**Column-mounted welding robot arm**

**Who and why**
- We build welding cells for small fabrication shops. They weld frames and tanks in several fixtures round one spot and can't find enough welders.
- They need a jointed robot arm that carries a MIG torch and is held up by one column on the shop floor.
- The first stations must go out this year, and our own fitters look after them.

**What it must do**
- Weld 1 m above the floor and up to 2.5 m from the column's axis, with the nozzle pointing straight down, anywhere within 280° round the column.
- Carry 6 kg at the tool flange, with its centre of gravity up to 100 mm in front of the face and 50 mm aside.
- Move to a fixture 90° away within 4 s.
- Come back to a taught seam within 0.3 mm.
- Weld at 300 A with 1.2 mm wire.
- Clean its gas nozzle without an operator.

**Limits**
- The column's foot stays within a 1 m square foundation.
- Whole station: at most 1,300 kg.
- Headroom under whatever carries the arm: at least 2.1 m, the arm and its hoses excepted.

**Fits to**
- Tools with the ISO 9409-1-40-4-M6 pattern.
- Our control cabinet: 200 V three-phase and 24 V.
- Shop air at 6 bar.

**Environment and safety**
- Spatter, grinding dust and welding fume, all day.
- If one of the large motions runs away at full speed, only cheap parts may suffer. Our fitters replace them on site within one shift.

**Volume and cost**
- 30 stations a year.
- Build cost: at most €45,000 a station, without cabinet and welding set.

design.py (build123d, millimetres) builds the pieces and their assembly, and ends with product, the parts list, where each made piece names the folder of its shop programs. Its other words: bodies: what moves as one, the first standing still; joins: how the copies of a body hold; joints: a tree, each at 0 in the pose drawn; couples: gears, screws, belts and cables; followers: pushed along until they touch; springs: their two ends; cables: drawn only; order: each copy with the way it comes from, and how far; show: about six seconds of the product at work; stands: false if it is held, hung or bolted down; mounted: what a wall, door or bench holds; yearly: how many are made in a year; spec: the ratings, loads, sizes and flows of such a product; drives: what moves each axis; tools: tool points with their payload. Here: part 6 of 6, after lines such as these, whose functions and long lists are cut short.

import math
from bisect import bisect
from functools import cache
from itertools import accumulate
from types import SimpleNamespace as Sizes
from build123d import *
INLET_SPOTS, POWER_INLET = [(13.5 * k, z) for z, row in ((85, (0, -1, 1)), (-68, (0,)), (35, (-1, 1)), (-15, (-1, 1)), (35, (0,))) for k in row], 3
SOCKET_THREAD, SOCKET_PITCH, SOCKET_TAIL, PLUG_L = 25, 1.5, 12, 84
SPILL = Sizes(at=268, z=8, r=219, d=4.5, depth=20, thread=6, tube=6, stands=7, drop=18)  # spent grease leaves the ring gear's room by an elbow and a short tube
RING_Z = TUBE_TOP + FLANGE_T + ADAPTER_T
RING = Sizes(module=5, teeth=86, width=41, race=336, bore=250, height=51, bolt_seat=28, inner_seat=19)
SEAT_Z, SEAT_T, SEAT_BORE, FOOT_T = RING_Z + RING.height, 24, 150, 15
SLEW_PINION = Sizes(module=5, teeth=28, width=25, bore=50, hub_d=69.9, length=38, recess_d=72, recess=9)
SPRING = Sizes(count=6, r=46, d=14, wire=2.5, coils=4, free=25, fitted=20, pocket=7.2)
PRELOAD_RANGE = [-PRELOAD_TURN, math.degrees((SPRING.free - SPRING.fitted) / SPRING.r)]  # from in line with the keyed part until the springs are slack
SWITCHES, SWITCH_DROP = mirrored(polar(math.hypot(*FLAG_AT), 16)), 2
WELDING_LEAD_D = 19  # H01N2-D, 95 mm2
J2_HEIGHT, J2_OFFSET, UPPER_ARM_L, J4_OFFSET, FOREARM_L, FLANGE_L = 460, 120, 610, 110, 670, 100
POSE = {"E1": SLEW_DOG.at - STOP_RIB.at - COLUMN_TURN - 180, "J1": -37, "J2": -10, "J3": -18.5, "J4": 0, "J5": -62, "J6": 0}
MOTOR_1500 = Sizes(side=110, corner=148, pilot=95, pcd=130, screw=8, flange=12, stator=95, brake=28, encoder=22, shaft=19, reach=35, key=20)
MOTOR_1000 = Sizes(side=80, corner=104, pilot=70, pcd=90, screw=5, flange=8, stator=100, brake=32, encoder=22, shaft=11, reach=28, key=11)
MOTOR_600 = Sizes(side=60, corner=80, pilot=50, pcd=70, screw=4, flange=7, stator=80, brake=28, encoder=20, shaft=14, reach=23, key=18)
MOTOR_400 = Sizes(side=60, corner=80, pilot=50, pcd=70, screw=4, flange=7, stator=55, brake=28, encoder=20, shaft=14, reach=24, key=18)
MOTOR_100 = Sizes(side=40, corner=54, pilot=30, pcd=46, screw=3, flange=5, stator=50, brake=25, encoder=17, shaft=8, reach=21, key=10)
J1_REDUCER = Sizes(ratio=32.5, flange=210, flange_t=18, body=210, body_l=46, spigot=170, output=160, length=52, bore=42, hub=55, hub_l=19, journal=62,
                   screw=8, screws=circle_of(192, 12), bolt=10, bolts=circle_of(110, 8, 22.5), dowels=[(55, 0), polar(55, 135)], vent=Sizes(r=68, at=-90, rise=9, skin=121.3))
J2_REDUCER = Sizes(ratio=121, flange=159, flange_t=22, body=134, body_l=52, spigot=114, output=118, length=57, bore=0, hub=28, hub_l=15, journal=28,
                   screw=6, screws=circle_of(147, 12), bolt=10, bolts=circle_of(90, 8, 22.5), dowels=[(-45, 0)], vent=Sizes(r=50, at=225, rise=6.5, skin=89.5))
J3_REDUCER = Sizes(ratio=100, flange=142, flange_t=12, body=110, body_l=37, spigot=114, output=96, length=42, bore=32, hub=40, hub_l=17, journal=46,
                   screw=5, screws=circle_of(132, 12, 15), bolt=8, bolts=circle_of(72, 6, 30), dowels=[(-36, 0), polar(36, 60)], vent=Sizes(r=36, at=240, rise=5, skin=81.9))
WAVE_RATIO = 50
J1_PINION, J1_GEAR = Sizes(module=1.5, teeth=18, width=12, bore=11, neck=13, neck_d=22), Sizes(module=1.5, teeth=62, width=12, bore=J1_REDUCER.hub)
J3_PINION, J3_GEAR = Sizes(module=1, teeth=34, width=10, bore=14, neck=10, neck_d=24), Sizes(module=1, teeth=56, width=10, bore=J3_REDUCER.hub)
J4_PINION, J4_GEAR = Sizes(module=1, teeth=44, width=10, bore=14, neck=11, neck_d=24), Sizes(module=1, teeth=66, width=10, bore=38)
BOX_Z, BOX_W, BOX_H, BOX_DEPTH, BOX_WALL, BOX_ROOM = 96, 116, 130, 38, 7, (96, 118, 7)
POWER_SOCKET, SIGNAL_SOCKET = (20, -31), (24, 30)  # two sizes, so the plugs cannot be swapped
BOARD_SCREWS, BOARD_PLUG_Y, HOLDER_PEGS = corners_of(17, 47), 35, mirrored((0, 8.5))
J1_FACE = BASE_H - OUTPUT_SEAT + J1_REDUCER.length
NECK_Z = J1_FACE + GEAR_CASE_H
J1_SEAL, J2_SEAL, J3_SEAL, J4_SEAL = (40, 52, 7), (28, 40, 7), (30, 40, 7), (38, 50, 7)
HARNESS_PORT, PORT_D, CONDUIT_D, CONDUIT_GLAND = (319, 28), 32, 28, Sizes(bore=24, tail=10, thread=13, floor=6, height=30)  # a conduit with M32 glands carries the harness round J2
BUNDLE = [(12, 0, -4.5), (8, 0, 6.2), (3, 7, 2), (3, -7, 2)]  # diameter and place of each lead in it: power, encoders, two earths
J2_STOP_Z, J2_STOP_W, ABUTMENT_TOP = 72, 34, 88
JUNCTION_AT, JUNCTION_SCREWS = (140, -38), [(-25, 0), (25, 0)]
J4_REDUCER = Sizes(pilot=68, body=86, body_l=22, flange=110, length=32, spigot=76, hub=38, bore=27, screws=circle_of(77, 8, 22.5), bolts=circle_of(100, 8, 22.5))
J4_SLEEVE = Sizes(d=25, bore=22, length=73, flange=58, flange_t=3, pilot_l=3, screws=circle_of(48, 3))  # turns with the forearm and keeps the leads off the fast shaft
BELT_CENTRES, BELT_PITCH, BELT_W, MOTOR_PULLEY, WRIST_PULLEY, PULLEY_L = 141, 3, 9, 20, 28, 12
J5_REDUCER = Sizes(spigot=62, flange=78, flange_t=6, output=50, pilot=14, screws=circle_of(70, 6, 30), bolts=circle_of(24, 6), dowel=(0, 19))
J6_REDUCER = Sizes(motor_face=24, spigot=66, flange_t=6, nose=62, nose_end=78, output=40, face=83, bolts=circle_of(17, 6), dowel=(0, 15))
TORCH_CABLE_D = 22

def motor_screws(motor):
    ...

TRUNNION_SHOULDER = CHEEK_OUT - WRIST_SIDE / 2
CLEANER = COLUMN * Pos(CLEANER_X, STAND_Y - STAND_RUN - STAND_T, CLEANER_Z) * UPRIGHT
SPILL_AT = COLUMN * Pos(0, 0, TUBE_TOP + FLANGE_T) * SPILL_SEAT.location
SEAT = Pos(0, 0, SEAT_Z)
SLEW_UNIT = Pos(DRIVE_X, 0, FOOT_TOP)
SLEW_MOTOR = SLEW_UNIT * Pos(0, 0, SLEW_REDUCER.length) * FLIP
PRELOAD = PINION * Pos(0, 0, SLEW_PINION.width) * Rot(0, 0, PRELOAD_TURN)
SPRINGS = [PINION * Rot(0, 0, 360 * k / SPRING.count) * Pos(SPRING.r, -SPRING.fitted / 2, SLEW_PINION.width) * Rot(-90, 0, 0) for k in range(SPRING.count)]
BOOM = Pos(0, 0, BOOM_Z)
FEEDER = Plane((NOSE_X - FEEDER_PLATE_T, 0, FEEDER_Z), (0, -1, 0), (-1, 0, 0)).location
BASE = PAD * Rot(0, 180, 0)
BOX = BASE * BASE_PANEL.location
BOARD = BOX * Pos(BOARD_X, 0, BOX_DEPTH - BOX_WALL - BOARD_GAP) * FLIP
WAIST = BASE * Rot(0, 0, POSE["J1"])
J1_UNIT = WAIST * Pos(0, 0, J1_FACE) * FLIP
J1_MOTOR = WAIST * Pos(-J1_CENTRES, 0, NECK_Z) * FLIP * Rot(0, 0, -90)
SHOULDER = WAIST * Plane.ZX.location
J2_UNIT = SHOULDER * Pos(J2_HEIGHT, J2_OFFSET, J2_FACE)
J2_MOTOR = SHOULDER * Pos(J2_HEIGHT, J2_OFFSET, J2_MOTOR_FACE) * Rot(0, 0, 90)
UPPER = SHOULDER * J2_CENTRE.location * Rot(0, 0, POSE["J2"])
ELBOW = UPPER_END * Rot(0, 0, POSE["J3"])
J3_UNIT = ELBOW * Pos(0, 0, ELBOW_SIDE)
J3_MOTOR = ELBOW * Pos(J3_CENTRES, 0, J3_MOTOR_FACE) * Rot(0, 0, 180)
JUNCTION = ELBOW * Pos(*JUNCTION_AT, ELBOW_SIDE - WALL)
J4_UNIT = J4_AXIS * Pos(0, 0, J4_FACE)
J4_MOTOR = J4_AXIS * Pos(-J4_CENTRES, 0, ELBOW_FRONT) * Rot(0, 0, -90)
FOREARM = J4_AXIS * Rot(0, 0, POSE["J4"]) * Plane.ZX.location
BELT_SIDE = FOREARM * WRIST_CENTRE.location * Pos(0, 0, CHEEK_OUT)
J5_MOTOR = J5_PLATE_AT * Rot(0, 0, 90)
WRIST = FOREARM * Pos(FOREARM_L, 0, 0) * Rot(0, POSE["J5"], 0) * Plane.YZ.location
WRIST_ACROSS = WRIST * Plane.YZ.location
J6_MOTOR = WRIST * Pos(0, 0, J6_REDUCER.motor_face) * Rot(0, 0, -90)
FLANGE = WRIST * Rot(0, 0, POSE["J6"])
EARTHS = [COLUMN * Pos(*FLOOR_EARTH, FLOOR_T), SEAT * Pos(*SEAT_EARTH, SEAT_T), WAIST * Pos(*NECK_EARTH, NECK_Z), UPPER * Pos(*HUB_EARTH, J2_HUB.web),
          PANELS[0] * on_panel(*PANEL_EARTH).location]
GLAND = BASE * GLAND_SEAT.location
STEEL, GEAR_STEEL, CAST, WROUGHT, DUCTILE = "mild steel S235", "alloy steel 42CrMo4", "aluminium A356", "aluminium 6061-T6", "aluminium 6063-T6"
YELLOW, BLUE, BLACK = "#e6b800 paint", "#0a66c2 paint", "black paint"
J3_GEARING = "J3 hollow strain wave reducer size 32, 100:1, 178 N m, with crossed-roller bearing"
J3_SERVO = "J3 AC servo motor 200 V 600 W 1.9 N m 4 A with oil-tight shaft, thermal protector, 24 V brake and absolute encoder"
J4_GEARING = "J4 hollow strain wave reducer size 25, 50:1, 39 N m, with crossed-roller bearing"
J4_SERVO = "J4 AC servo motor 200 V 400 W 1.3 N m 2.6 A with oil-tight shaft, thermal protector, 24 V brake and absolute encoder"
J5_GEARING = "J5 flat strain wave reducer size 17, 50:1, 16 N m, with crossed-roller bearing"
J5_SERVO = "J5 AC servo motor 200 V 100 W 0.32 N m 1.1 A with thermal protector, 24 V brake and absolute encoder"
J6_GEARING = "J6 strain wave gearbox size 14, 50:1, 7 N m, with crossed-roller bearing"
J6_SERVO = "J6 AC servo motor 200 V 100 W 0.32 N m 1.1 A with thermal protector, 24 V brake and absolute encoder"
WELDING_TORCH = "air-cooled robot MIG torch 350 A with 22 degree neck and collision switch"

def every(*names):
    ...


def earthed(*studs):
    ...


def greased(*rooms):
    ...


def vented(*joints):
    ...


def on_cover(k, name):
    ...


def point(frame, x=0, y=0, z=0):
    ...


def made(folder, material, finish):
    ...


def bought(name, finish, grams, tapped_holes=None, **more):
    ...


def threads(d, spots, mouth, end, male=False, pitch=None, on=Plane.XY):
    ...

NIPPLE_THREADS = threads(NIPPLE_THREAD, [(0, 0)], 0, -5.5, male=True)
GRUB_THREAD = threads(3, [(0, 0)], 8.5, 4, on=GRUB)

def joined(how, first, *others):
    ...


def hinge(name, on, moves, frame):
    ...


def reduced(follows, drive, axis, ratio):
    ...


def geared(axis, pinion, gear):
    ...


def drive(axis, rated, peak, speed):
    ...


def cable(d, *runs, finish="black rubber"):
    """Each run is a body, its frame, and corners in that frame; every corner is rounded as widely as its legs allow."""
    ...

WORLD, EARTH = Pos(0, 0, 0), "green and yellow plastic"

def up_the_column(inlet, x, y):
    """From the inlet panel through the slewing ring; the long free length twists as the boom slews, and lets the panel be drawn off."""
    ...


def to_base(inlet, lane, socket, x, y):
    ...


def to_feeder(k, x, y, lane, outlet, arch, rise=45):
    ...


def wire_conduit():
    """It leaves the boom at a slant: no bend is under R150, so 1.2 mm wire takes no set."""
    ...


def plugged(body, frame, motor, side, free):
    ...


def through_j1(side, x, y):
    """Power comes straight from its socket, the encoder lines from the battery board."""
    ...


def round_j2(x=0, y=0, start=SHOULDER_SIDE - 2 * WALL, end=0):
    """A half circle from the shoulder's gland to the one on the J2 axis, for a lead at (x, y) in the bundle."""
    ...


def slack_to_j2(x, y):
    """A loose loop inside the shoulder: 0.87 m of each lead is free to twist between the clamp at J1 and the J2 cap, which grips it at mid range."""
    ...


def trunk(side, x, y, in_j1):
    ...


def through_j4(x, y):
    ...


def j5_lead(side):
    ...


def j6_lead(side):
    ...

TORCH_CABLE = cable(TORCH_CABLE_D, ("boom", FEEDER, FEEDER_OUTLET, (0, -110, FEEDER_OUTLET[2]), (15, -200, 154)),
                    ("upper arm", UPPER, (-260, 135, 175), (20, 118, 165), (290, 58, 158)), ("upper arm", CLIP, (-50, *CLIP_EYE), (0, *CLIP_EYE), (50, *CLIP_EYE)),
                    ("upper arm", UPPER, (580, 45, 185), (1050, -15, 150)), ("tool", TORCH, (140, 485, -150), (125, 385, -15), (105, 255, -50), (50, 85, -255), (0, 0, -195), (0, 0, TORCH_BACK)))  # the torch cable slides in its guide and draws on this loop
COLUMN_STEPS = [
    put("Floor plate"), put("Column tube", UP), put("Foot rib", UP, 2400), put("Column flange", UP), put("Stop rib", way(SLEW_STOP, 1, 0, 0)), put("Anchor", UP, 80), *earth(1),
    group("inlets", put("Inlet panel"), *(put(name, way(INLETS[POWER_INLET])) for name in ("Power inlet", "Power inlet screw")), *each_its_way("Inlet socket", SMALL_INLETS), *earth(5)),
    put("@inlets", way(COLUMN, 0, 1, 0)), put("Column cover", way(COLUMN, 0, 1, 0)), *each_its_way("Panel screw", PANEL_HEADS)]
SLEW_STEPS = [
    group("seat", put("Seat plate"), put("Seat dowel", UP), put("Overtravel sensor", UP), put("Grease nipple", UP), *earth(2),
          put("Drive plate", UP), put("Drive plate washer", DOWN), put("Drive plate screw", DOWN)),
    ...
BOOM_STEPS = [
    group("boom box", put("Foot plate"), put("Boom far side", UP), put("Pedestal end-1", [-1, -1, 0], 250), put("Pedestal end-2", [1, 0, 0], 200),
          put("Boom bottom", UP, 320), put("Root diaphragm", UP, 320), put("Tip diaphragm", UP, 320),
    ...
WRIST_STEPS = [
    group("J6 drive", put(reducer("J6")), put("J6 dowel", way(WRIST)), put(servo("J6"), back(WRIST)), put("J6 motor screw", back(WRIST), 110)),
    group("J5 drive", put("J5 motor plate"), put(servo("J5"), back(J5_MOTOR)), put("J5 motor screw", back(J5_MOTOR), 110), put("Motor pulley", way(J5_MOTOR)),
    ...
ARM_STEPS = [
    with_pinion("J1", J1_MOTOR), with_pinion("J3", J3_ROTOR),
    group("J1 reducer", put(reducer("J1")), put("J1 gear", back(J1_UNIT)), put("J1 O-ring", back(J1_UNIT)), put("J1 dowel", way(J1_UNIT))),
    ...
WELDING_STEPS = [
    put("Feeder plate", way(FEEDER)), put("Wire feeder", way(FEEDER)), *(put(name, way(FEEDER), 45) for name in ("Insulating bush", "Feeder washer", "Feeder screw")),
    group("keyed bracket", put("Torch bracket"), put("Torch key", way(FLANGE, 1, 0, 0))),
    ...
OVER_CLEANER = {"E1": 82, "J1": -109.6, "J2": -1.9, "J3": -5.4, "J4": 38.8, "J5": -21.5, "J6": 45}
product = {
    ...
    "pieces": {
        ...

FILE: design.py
        "J3 reducer output": bought(J3_GEARING, "steel", 1700, threads(J3_REDUCER.bolt, J3_REDUCER.bolts, J3_REDUCER.length, J3_REDUCER.length - 20)),
        "J3 reducer input": bought(J3_GEARING, "steel", 250),
        "J3 O-ring": bought(f"NBR O-ring {J3_REDUCER.spigot - 4} x 2", "black rubber", 2, material="rubber NBR"),
        "J3 case screw": {"bought": "ISO4762 M5x30"},
        "J3 stop dog": made("j3_stop_dog", "steel C45", "blackened steel"),
        "J3 sleeve": made("j3_sleeve", "steel C45", "steel"),
        "J3 gear": made("j3_gear", GEAR_STEEL, "blackened steel"),
        "J3 pinion": made("j3_pinion", GEAR_STEEL, "blackened steel"),
        "J3 stator": bought(J3_SERVO, BLACK, 1050),
        "J3 rotor": bought(J3_SERVO, "steel", 400),
        "J3 brake": bought(J3_SERVO, BLACK, 450),
        "J3 encoder": bought(J3_SERVO, "red plastic", 100),
        "J3 motor screw": {"bought": "ISO4762 M4x14"},
        "Junction": bought("harness junction with keyed plugs, 250 V 16 A", "black plastic", 60, threads(4, JUNCTION_SCREWS, 0, -10)),
        "Junction screw": {"bought": "ISO7380 M4x16"},
        "Elbow cover": made("elbow_cover", "PA12", YELLOW),
        "Elbow cover screw": {"bought": "ISO4762 M4x10"},
        "Elbow cover plug": bought("rubber blanking plug 6", "black rubber", 0.3, material="rubber EPDM"),
        "J4 adapter": made("j4_adapter", WROUGHT, YELLOW),
        "J4 gear case": made("j4_gear_case", WROUGHT, YELLOW),
        "J4 oil seal": bought("NBR shaft seal %d x %d x %d" % J4_SEAL, "black rubber", 8, material="rubber NBR"),
        "J4 dowel": {"bought": "ISO2338 6x24"},
        "Wrist unit screw": {"bought": "ISO4762 M6x45"},
        "Forearm": made("forearm", CAST, YELLOW),
        "J4 reducer case": bought(J4_GEARING, "steel", 700, threads(4, J4_REDUCER.screws, 0, 10)),
        "J4 reducer output": bought(J4_GEARING, YELLOW, 750, threads(3, J4_SLEEVE.screws, J4_REDUCER.length + 3, J4_REDUCER.length - 4)),
        "J4 reducer input": bought(J4_GEARING, "steel", 350),
        "J4 sleeve": made("j4_sleeve", WROUGHT, "aluminium"),
        "J4 sleeve screw": {"bought": "ISO4762 M3x8"},
        "J4 case screw": {"bought": "ISO4762 M4x12"},
        "J4 output bolt": {"bought": "ISO4762 M4x20"},
        "J4 gear": made("j4_gear", GEAR_STEEL, "blackened steel"),
        "J4 pinion": made("j4_pinion", GEAR_STEEL, "blackened steel"),
        "J4 stator": bought(J4_SERVO, BLACK, 750),
        "J4 rotor": bought(J4_SERVO, "steel", 280),
        "J4 brake": bought(J4_SERVO, BLACK, 450),
        "J4 encoder": bought(J4_SERVO, "red plastic", 100),
        "J4 motor screw": {"bought": "ISO4762 M4x14"},
        "Wrist housing": made("wrist_housing", WROUGHT, YELLOW),
        "J5 reducer case": bought(J5_GEARING, "steel", 240),
        "J5 reducer output": bought(J5_GEARING, "steel", 150, threads(4, J5_REDUCER.bolts, -TRUNNION_SHOULDER, 8 - TRUNNION_SHOULDER)),
        "J5 reducer input": bought(J5_GEARING, "steel", 80),
        "J5 case screw": {"bought": "ISO4762 M3x16"},
        "J5 output bolt": {"bought": "ISO4762 M4x16"},
        "J5 dowel": {"bought": "ISO2338 4x10"},
        "J5 motor plate": made("j5_motor_plate", STEEL, "zinc steel"),
        "J5 plate screw": {"bought": "ISO4762 M4x8"},
        "J5 stator": bought(J5_SERVO, BLACK, 290),
        "J5 rotor": bought(J5_SERVO, "steel", 110),
        "J5 brake": bought(J5_SERVO, BLACK, 200),
        "J5 encoder": bought(J5_SERVO, "red plastic", 50),
        "J5 motor screw": {"bought": "ISO4762 M3x8"},
        "Motor pulley": bought("timing pulley 3M, 20 teeth, keyed bore 8", "aluminium", 8, GRUB_THREAD),
        "Wrist pulley": bought("timing pulley 3M, 28 teeth, keyed bore 8", "aluminium", 16, GRUB_THREAD),
        "Motor pulley screw": {"bought": "ISO4026 M3x4"},
        "Wrist pulley screw": {"bought": "ISO4026 M3x4"},
        "J5 belt": bought("timing belt 354-3M-9", "black rubber", 8, material="rubber CR"),
        "Trunnion": made("trunnion", "steel C45", "blackened steel"),
        "Trunnion screw": {"bought": "ISO4762 M4x12"},
        "Wrist bearing inner ring": {"bought": "BEARING 6805-2RS"},
        "Wrist bearing outer ring": {"bought": "BEARING 6805-2RS"},
        "Wrist cover": made("wrist_cover", "PA12", YELLOW),
        "Wrist cover screw": {"bought": "ISO4762 M3x10"},
        "Wrist cover plug": bought("rubber blanking plug 6", "black rubber", 0.3, material="rubber EPDM"),
        "Wrist cap": made("wrist_cap", "aluminium 5052-H32", YELLOW),
        "Wrist cap screw": {"bought": "ISO7380 M4x10"},
        "Tool flange": made("tool_flange", "steel C45", "zinc steel"),
        "J6 reducer case": bought(J6_GEARING, "blackened steel", 450, threads(3, motor_screws(MOTOR_100), J6_REDUCER.motor_face, J6_REDUCER.motor_face + 9)),
        "J6 reducer output": bought(J6_GEARING, "steel", 220, threads(4, J6_REDUCER.bolts, J6_REDUCER.face, J6_REDUCER.face - 10)),
        "J6 reducer input": bought(J6_GEARING, "steel", 70),
        "J6 case screw": {"bought": "ISO4762 M4x14"},
        "J6 stator": bought(J6_SERVO, BLACK, 290),
        "J6 rotor": bought(J6_SERVO, "steel", 110),
        "J6 brake": bought(J6_SERVO, BLACK, 200),
        "J6 encoder": bought(J6_SERVO, "red plastic", 50),
        "J6 motor screw": {"bought": "ISO4762 M3x12"},
        "J6 output bolt": {"bought": "ISO4762 M4x16"},
        "J6 dowel": {"bought": "ISO2338 4x10"},
        "Tool dowel": {"bought": "ISO2338 6x16"},
        "Torch bracket": made("torch_bracket", WROUGHT, "aluminium"),
        "Bracket screw": {"bought": "ISO4762 M6x20"},
        "Collar screw": {"bought": "ISO4762 M5x35"},
        "Torch key": {"bought": "ISO2338 4x10"},
        "Torch body": bought(WELDING_TORCH, "black plastic", 450),
        "Torch neck": bought(WELDING_TORCH, "chrome", 160),
        "Gas nozzle": bought(WELDING_TORCH, "copper", 80),
        "Earth lug": bought("ring terminal M6", "copper", 2.5),
        "Earth washer": bought("toothed lock washer M6", "zinc steel", 0.3),
        "Earth screw": {"bought": "ISO4762 M6x10"},
        "Flag spacer": bought("hardened spacer 13 x 19 x 7", "steel", 8),
        "Flag bolt": {"bought": "ISO4762 M12x55"},
        "Grease nipple": bought("grease nipple M6", "zinc steel", 3, NIPPLE_THREADS),
        "Joint nipple": bought("grease nipple M6", "zinc steel", 3, NIPPLE_THREADS),
        "Drain plug": {"bought": "ISO4026 M8x8"},
        "Vent plug": {"bought": "ISO4026 M6x6"},
        "Vent O-ring": bought("NBR O-ring 8 x 1.5", "black rubber", 0.1, material="rubber NBR"),
        "Motor cover": made("motor_cover", STEEL, YELLOW),
        "Motor cover screw": {"bought": "ISO7380 M6x12"},
        "Cable clamp": bought("strain relief cable clamp for six lines", "black plastic", 180),
        "Cable clamp screw": {"bought": "ISO4762 M6x16"},
        "J1 face O-ring": bought("NBR O-ring 53 x 2", "black rubber", 0.5, material="rubber NBR"),
        "J3 face O-ring": bought("NBR O-ring 41 x 2", "black rubber", 0.5, material="rubber NBR"),
        "J4 O-ring": bought("NBR O-ring 112 x 2", "black rubber", 1.3, material="rubber NBR"),
        "J4 body O-ring": bought(f"NBR O-ring {J4_REDUCER.body} x 2", "black rubber", 1, material="rubber NBR"),
        "J1 motor O-ring": bought("NBR O-ring 67 x 1.5", "black rubber", 0.5, material="rubber NBR"),
        "J1 pinion screw": {"bought": "ISO4026 M3x4"},
        "J3 motor O-ring": bought("NBR O-ring 47 x 1.5", "black rubber", 0.5, material="rubber NBR"),
        "J3 pinion screw": {"bought": "ISO4026 M3x4"},
        "J4 motor O-ring": bought("NBR O-ring 47 x 1.5", "black rubber", 0.5, material="rubber NBR"),
        "J4 pinion screw": {"bought": "ISO4026 M3x4"},
        "Elbow plug": {"bought": "ISO4026 M8x8"},
    },
    "bodies": {
        "column": every("Floor plate", "Column tube", "Foot rib", "Column flange", "Anchor", "Inlet socket", "Cleaner stand", "Stand screw", "Cleaner body", "Cleaner clamp",
            "Cleaner reamer", "Cleaner sprayer", "Cleaner cutter", "Nozzle holder screw", "Reamer screw", "Sprayer screw", "Cutter screw", "Cleaner screw",
            "Adapter flange", "Flange bolt", "Stop rib", "Slew buffer", "Gauge plug", "Spill elbow", "Slewing ring gear", "Outer race bolt", "Flag spacer", "Flag bolt",
            "Inlet panel", "Column cover", "Panel screw", "Power inlet", "Power inlet screw", "Stand foot", "Stand head", "Outer race dowel") + earthed(1, 5),
        "boom": every("Seat plate", "Slewing inner ring", "Inner race bolt", "Slew dog", "Overtravel sensor", "E1 reducer case", "E1 case screw", "E1 stator", "E1 brake",
            "E1 encoder", "E1 motor screw", "Guard rim", "Ring guard", "Pinion guard", "Guard bottom", "Guard screw", "Foot plate", "Seat dowel", "Seat bolt",
            "Boom near side", "Boom far side", "Boom bottom", "Boom top", "Pedestal end", "Tail floor", "Tail wall", "Root diaphragm", "Tip diaphragm",
            "Robot pad", "Stop block", "Block screw", "Round cover", "Round cover screw", "Tail hatch", "Hatch screw", "Hatch grip", "Grip screw", "Boom grommet",
            "Feeder plate", "Wire feeder", "Feeder screw", "Base", "Base bolt", "Connector box", "Box screw", "Base socket", "Base plug", "Battery board",
            "Board spacer", "Board screw", "J1 reducer output", "J1 output bolt", "J1 dowel", "J1 oil seal", "J1 buffer", "Grease nipple", "Motor cover",
            "Motor cover screw", "Cable clamp", "Cable clamp screw", "J1 face O-ring", "Inner race dowel", "Drive plate", "Guard lug", "Access plug",
            "Insulating bush", "Feeder washer", "Power socket", "Power socket screw", "Power plug", "Base gland", "Slew dog dowel", "Slew dog screw",
            "Drive plate washer", "Drive plate screw", "Jack screw", "Cup rim", "Cup screw") + earthed(2) + vented(1),
        "E1 pinion": every("E1 reducer output", "Slew pinion", "Preload spring", "Pinion collar", "Pinion end plate", "End plate screw"),
        "E1 preload": every("Preload gear"),
        "E1 rotor": every("E1 reducer input", "E1 rotor"),
        "shoulder": every("Shoulder", "J1 reducer case", "J1 O-ring", "J1 case screw", "J1 short screw", "J1 gear case", "J1 sleeve", "J1 stator", "J1 brake", "J1 encoder",
            "J1 motor screw", "Harness clamp", "Harness clamp screw", "J1 stop dog", "Dog screw", "Tie bracket", "Tie bracket screw", "Neck dowel",
            "Shoulder cover", "Shoulder cover screw", "Shoulder gland", "J2 reducer case", "J2 O-ring", "J2 case screw", "J2 oil seal", "J2 stator", "J2 brake",
            "J2 encoder", "J2 motor screw", "J1 motor O-ring", "J2 buffer", "J2 buffer screw") + earthed(3) + greased(1, 2),
        "J1 input": every("J1 reducer input", "J1 gear"),
        "J1 rotor": every("J1 pinion", "J1 rotor", "J1 pinion screw"),
        "upper arm": every("Upper arm", "J2 reducer output", "J2 output bolt", "J2 dowel", "J2 cap", "J2 cap screw", "J3 output bolt", "J3 dowel", "J3 cap", "J3 cap screw",
            "Cap gland", "Core plug", "Cable clip", "Clip screw", "J3 oil seal", "J3 reducer output", "J3 face O-ring", "J2 washer", "J3 washer",
            "J3 stop block", "J3 block screw", "J3 buffer", "J3 buffer screw") + earthed(4) + vented(2, 3),
        "J2 rotor": every("J2 reducer input", "J2 rotor"),
        "elbow": every("Elbow casing", "J3 reducer case", "J3 O-ring", "J3 case screw", "J3 sleeve", "J3 stator", "J3 brake", "J3 encoder", "J3 motor screw", "Junction",
            "Junction screw", "Elbow cover", "Elbow cover screw", "Elbow cover plug", "J4 adapter", "J4 gear case", "J4 oil seal", "J4 dowel", "Wrist unit screw", "J4 reducer case",
            "J4 case screw", "J4 stator", "J4 brake", "J4 encoder", "J4 motor screw", "J4 O-ring", "J3 motor O-ring", "J4 motor O-ring", "Elbow plug",
            "J3 stop dog", "J4 body O-ring") + greased(3, 4),
        "J3 input": every("J3 reducer input", "J3 gear"),
        "J3 rotor": every("J3 pinion", "J3 rotor", "J3 pinion screw"),
        "forearm": every("Forearm", "J4 reducer output", "J4 output bolt", "J5 reducer case", "J5 case screw", "J5 motor plate", "J5 plate screw", "J5 stator", "J5 brake",
            "J5 encoder", "J5 motor screw", "J5 belt", "Trunnion", "Trunnion screw", "Wrist bearing inner ring", "Wrist cover", "Wrist cover screw",
            "Wrist cover plug", "J4 sleeve", "J4 sleeve screw"),
        "J4 input": every("J4 reducer input", "J4 gear"),
        "J4 rotor": every("J4 pinion", "J4 rotor", "J4 pinion screw"),
        "wrist": every("Wrist housing", "J5 reducer output", "J5 output bolt", "Wrist bearing outer ring", "Wrist cap", "Wrist cap screw", "J6 reducer case", "J6 case screw",
            "J6 stator", "J6 brake", "J6 encoder", "J6 motor screw", "J5 dowel"),
        "J5 input": every("J5 reducer input", "Wrist pulley", "Wrist pulley screw"),
        "J5 rotor": every("J5 rotor", "Motor pulley", "Motor pulley screw"),
        "tool": every("Tool flange", "J6 reducer output", "J6 output bolt", "Tool dowel", "Torch bracket", "Bracket screw", "Collar screw", "Torch body", "Torch neck",
            "Gas nozzle", "J6 dowel", "Torch key"),
        "J6 rotor": every("J6 reducer input", "J6 rotor"),
    },
    "joins": [  # MAG welds; every screw but the earth screws is set with medium thread-locking compound
        *joined("weld", "Column tube", "Floor plate", "Foot rib", "Column flange", "Stop rib"), *joined("weld", "Floor plate", "Foot rib"), *joined("weld", "Column flange", "Stop rib"),
        *([rim, shell, "weld"] for rim, shell in zip(every("Guard rim"), every("Ring guard"))), *joined("weld", "Pinion guard", "Cup rim", "Guard bottom", "Guard lug"),
        *joined("weld", "Cleaner stand", "Stand foot", "Stand head"),
        *joined("weld", "Robot pad", "Boom near side", "Boom far side", "Boom top", "Boom bottom"),  # all round: the arm hangs on the two webs
        *(join for side in ("Boom near side", "Boom far side") for join in joined(
            "weld", side, "Foot plate", "Boom bottom", "Boom top", "Pedestal end", "Root diaphragm", "Tip diaphragm", "Tail wall")),
        *joined("weld", "Foot plate", "Pedestal end"), *joined("weld", "Boom bottom", "Root diaphragm", "Tip diaphragm"),
        *joined("weld", "Tail wall", "Tail floor", "Boom top"), ["Pedestal end-1", "Boom bottom-1", "weld"], ["Pedestal end-2", "Tail floor-1", "weld"],
        ["Torch bracket-1", "Torch body-1", "clamp"],
        *joined("snap", "Elbow cover plug", "Elbow cover"), *([plug, cover, "snap"] for k, cover in enumerate(every("Wrist cover")) for plug in on_cover(k, "Wrist cover plug")),
        *(join for pair in (  # m6 dowels, seals, grommets and plugs are sold oversize but drawn at their nominal size
            ("Seat dowel", "Seat plate"), ("Neck dowel", "J1 gear case"), ("J4 dowel", "J4 gear case"), ("Tool dowel", "Tool flange"),
            ("J1 dowel", "J1 reducer output"), ("J2 dowel", "J2 reducer output"), ("J3 dowel", "J3 reducer output"),
            ("J5 dowel", "J5 reducer output"), ("J6 dowel", "J6 reducer output"), ("Torch key", "Torch bracket"),
            ("Outer race dowel", "Slewing ring gear"), ("Inner race dowel", "Slewing inner ring"), ("Access plug", "Foot plate"), ("Gauge plug", "Column flange"), ("Slew dog dowel", "Slew dog"),
            ("J1 sleeve", "J1 gear case"), ("J3 sleeve", "Elbow casing"), ("Core plug", "Upper arm"),
            ("J1 oil seal", "Base"), ("J2 oil seal", "Shoulder"), ("J3 oil seal", "Upper arm"), ("J4 oil seal", "J4 adapter"),
            ("Slew pinion", "E1 reducer output"),
            ("J1 gear", "J1 reducer input"), ("J3 gear", "J3 reducer input"), ("J4 gear", "J4 reducer input"),
            ("Wrist bearing inner ring", "Trunnion")) for join in joined("press", *pair))],
    "joints": [  # E1 to J3 have stops just past their ranges; the controller keeps forearm and torch off the boom, the column and the arm itself
        hinge("E1", "column", "boom", Pos(0, 0, RING_Z + RING.height / 2)), hinge("J1", "boom", "shoulder", BASE * Pos(0, 0, J1_FACE)),
        hinge("J2", "shoulder", "upper arm", J2_UNIT), hinge("J3", "upper arm", "elbow", J3_UNIT), hinge("J4", "elbow", "forearm", J4_UNIT),
        hinge("J5", "forearm", "wrist", WRIST_ACROSS), hinge("J6", "wrist", "tool", WRIST * Pos(0, 0, J6_REDUCER.face)),
        hinge("E1 pinion", "boom", "E1 pinion", SLEW_UNIT), hinge("E1 rotor", "boom", "E1 rotor", SLEW_MOTOR),
        {**hinge("E1 preload", "E1 pinion", "E1 preload", PRELOAD), "range": PRELOAD_RANGE},
        hinge("J1 input", "shoulder", "J1 input", J1_UNIT), hinge("J1 rotor", "shoulder", "J1 rotor", J1_MOTOR), hinge("J2 rotor", "shoulder", "J2 rotor", J2_MOTOR),
        hinge("J3 input", "elbow", "J3 input", J3_UNIT), hinge("J3 rotor", "elbow", "J3 rotor", J3_MOTOR),
        hinge("J4 input", "elbow", "J4 input", J4_UNIT), hinge("J4 rotor", "elbow", "J4 rotor", J4_MOTOR),
        hinge("J5 input", "forearm", "J5 input", BELT_SIDE), hinge("J5 rotor", "forearm", "J5 rotor", J5_MOTOR), hinge("J6 rotor", "wrist", "J6 rotor", J6_MOTOR)],
    "couples": [
        {"follows": "E1 pinion", "drive": "E1", "ratio": RING.teeth / SLEW_PINION.teeth, "between": every("Slew pinion", "Slewing ring gear")},
        reduced("E1 rotor", "E1 pinion", "E1", -J2_REDUCER.ratio),
        reduced("J1 input", "J1", "J1", -J1_REDUCER.ratio), geared("J1", J1_PINION, J1_GEAR),
        reduced("J2 rotor", "J2", "J2", J2_REDUCER.ratio),
        reduced("J3 input", "J3", "J3", J3_REDUCER.ratio), geared("J3", J3_PINION, J3_GEAR),
        reduced("J4 input", "J4", "J4", -WAVE_RATIO), geared("J4", J4_PINION, J4_GEAR),
        reduced("J5 input", "J5", "J5", WAVE_RATIO), {"follows": "J5 rotor", "drive": "J5 input", "between": every("Motor pulley", "Wrist pulley"), "belt": "J5 belt-1"},
        reduced("J6 rotor", "J6", "J6", -WAVE_RATIO)],
    "followers": [{"joint": "E1 preload", "between": every("Preload gear", "Slewing ring gear"), "toward": 1}],
    "springs": [{"copy": copy, "from": ["E1 pinion", point(at)], "to": ["E1 preload", point(at, z=SPRING.fitted)]} for copy, at in zip(every("Preload spring"), SPRINGS)],
    "drives": [drive("E1", 1200, 2000, 30), drive("J1", 280, 600, 210), drive("J2", 410, 800, 190), drive("J3", 160, 300, 210),
               drive("J4", 39, 98, 400), drive("J5", 16, 34, 400), drive("J6", 7, 23, 600)],
    "tools": [{"on": "Tool flange-1", "at": point(FLANGE, z=FLANGE_L), "payload_kg": 6}],
    # Rails, from the cabinet and the welding set to the sockets on the column's inlet panel:
    #   200 V three-phase, one amplifier an axis; peak E1 15 A, J1 13 A, J2 16 A, J3 8 A, J4 4 A, J5 3 A, J6 3 A
    #   24 V 5 A for the seven brakes and the sensors; 5 V 1 A for the encoders; the battery board's 3.6 V cell backs J1 to J6, its amplifier's cell E1
    #   42 V 3 A for the feeder and its gas valve; welding current 350 A at 32 V by a 400 A socket and a 95 mm2 lead, returning by the work's own lead
    # E1: its own power-and-brake cable and encoder cable. Each overtravel sensor has a lead to one socket of the stop circuit.
    # J1 to J6: the robot power cable (18 phases, earth and six brake pairs on 31 poles) and the robot signal cable plug into the base.
    #   J1 and J2 have their own leads from there; two trunks run on to the junction in the elbow, which feeds J3 to J6.
    #   Phase cores: 1.5 mm2 for E1 and J2, 1 mm2 for J1, 0.75 mm2 for J3, 0.5 mm2 for J4, 0.25 mm2 for J5 and J6.
    #   The torch's collision switch is wired in the torch cable, and from the feeder to the signal socket.
    # Each motor's earth core earths the link it is bolted to. Inlet panel, column, boom, shoulder and upper arm have earth screws; the feeder is insulated from them.
    # The amplifiers have breakers. Gas and air run only in bought hoses and units.
    # The cabinet's two-channel stop circuit opens the amplifiers' contactors, drops the brakes and ends the arc.
    "cables": [
        *(cable(d, *up_the_column(inlet, 40, y), ("boom", BOOM, (40, y, 60), (150, -105, 160)), plugged("boom", SLEW_MOTOR, MOTOR_1500, side, 55))
          for inlet, d, y, side in ((0, 10, -25, 1), (1, 7, -8, -1))),  # E1 power and brake, E1 encoder
        *(cable(4, *up_the_column(2, 28, y), ("boom", SEAT, (28, y, 90), (x, y, 90), (x, y, SEAT_T + 22))) for x, y in SWITCHES),  # overtravel sensors
        cable(6, ("column", EARTHS[4], (0, -8.5, 2), (0, -8.5, 57)), ("column", EARTHS[0], (0, -8.5, 2)), finish=EARTH),  # bonds the inlet panel to the column
        cable(6, *up_the_column(0, 25, 8), ("boom", SEAT, (25, 8, 80)), ("boom", EARTHS[1], (-8.5, 0, 56), (-8.5, 0, 2)), finish=EARTH),  # earths the boom past the slewing ring
        cable(20, *to_base(POWER_INLET, -10, POWER_SOCKET, -3, -14)), cable(12, *to_base(4, 12, SIGNAL_SOCKET, 10, 8)),  # robot power, robot signal
        cable(10, *to_feeder(0, 10, 45, 50, (0, 22), 50)), cable(WELDING_LEAD_D, *to_feeder(2, 10, -45, -32, (4, -20), 72, 62)),  # feeder control, welding current
        cable(8, *to_feeder(3, -15, -50, -50, (-14, -20), 40)), cable(12, *wire_conduit()),  # gas, wire
        cable(8, ("boom", BOX, (*SIGNAL_SOCKET, BOX_DEPTH - SOCKET_TAIL), (*SIGNAL_SOCKET, -30)), ("boom", BOARD, (0, -BOARD_PLUG_Y, 58), (0, -BOARD_PLUG_Y, 11))),  # signal socket to battery board
        *(cable(d, *through_j1(side, -10, 4 * side), ("shoulder", SHOULDER, (330, -10, 4 * side)), plugged("shoulder", J1_MOTOR, MOTOR_1000, side, 48)) for d, side in ((9, 1), (5, -1))),  # J1
        *(cable(d, *through_j1(side, -1.5, 10.5 * side), ("shoulder", SHOULDER, (335, -1.5, 10.5 * side), (355 + 6 * side, 40, -115)),
                plugged("shoulder", J2_MOTOR, MOTOR_1500, side, 48 + 6 * side)) for d, side in ((10, 1), (5, -1))),  # J2
        *(cable(d, *trunk(side, x, y, in_j1)) for (d, x, y), side, in_j1 in zip(BUNDLE, (1, -1), ((8, -5), (9, 5.5)))),  # trunks to the elbow
        cable(CONDUIT_D, *round_j2(start=ABUTMENT_TOP + CONDUIT_GLAND.floor, end=CONDUIT_GLAND.floor), finish="black plastic"),  # their conduit; they lie loose in it
        cable(3, *through_j1(1, 6, 12.5), ("shoulder", WAIST, (6, 12.5, NECK_Z + 70)), ("shoulder", EARTHS[2], (0, -7, 70), (0, -7, 2)), finish=EARTH),
        cable(3, ("shoulder", EARTHS[2], (-7, 0, 2), (-7, 0, 50)), *slack_to_j2(*BUNDLE[3][1:]),
              ("upper arm", UPPER, (*BUNDLE[3][1:], 130)), ("upper arm", EARTHS[3], (7, 0, 14), (7, 0, 2)), finish=EARTH),
        cable(3, *trunk(1, *BUNDLE[2][1:], (-2, 2)), finish=EARTH),
        cable(3, *through_j4(0, 0), ("forearm", FOREARM, (FOREARM_L - BELT_CENTRES - 80, -15, 0), (FOREARM_L - BELT_CENTRES - MOTOR_100.side / 2, -15, 0)), finish=EARTH),
        *(cable(5, ("elbow", JUNCTION, (-20 + 4 * side, -6, -30), (-20 + 4 * side, -6, -70)), ("elbow", ELBOW, (100, -52, -80)), plugged("elbow", J3_MOTOR, MOTOR_600, side, 20)) for side in (1, -1)),  # J3
        *(cable(5, ("elbow", JUNCTION, (-20 - 4 * side, 6, -30), (-20 - 4 * side, 6, -42)), plugged("elbow", J4_MOTOR, MOTOR_400, side, 12)) for side in (1, -1)),  # J4
        *(cable(4, *lead(side)) for lead in (j5_lead, j6_lead) for side in (1, -1)),
        TORCH_CABLE, {**TORCH_CABLE, "d": TORCH_CABLE_D + 8, "through": TORCH_CABLE["through"][:3]},  # with a sleeve against kinks where it leaves the feeder
        cable(5, ("boom", FEEDER, (0, -97, 77), (0, -125, 70)), ("boom", GLAND, (0, 0, 60), (0, 0, 16), (0, 0, -10), (0, 0, -40)),
              ("boom", BOX, (*SIGNAL_SOCKET, -30), (*SIGNAL_SOCKET, BOX_DEPTH - SOCKET_TAIL))),  # the collision switch's lead, on from the torch cable
        cable(5, ("boom", FEEDER, (10, -85, 122), (20, -140, 124), (20, -205, 104), (17, -234, 142))),  # the same lead, where it leaves the torch cable
        cable(6, ("column", CLEANER, (-102, 144, 58), (-102, -50, 58), (-60, -50, 30), (-60, -16, 30)), finish="blue plastic"),  # the sprayer's air hose
        cable(SPILL.tube, ("column", SPILL_AT, (0, -SPILL.drop, SPILL.stands), (0, -58, SPILL.stands), (12, -90, 4)), finish="white plastic"),  # spent grease
    ],
    # J1 to J3 are greased with the drain shut and the vent open until fresh grease leaves it, and run warm before it is plugged. J4's reducer comes greased,
    # and its gear room gets 45 cm3, which leaves it nearly half air. The harness is pulled before the covers go on. None of this has a step
    "order": COLUMN_STEPS + SLEW_STEPS + BOOM_STEPS + WRIST_STEPS + ARM_STEPS + WELDING_STEPS,
    "show": [
        {"move": {"J1": 45, "J2": -12, "J3": 23, "J5": -11}, "seconds": 0.5},
        {"move": {"J2": 0, "J3": 0, "J5": 0}, "seconds": 0.3},
        {"move": {"J1": -128}, "seconds": 1.8, "steady": True},
        {"move": OVER_CLEANER, "seconds": 1.2},
        {"move": {"J1": -107.2, "J2": 0.3, "J3": -14.4, "J4": 43.7, "J5": -12.4}, "seconds": 0.4},
        {"move": OVER_CLEANER, "seconds": 0.4},
        {"move": {"E1": 20, "J1": -22, "J2": 4, "J3": 6, "J4": 40, "J5": -25, "J6": 52}, "seconds": 1.2},
        {"move": {"J2": 18, "J3": -20, "J4": 7, "J5": -14}, "seconds": 0.3},
        {"move": {"E1": 8, "J1": -12, "J2": 15, "J3": -16, "J4": 5, "J5": -13, "J6": 37}, "seconds": 0.7, "steady": True},
        {"move": dict.fromkeys(POSE, 0), "seconds": 0.7, "steady": True},
    ],
    "stands": False,
    "mounted": every("Floor plate", "Anchor"),
    "spec": {"grams": 1150000,
             "volts": 200, "mates": [["Tool flange-1", "PCD 40"]]},
}
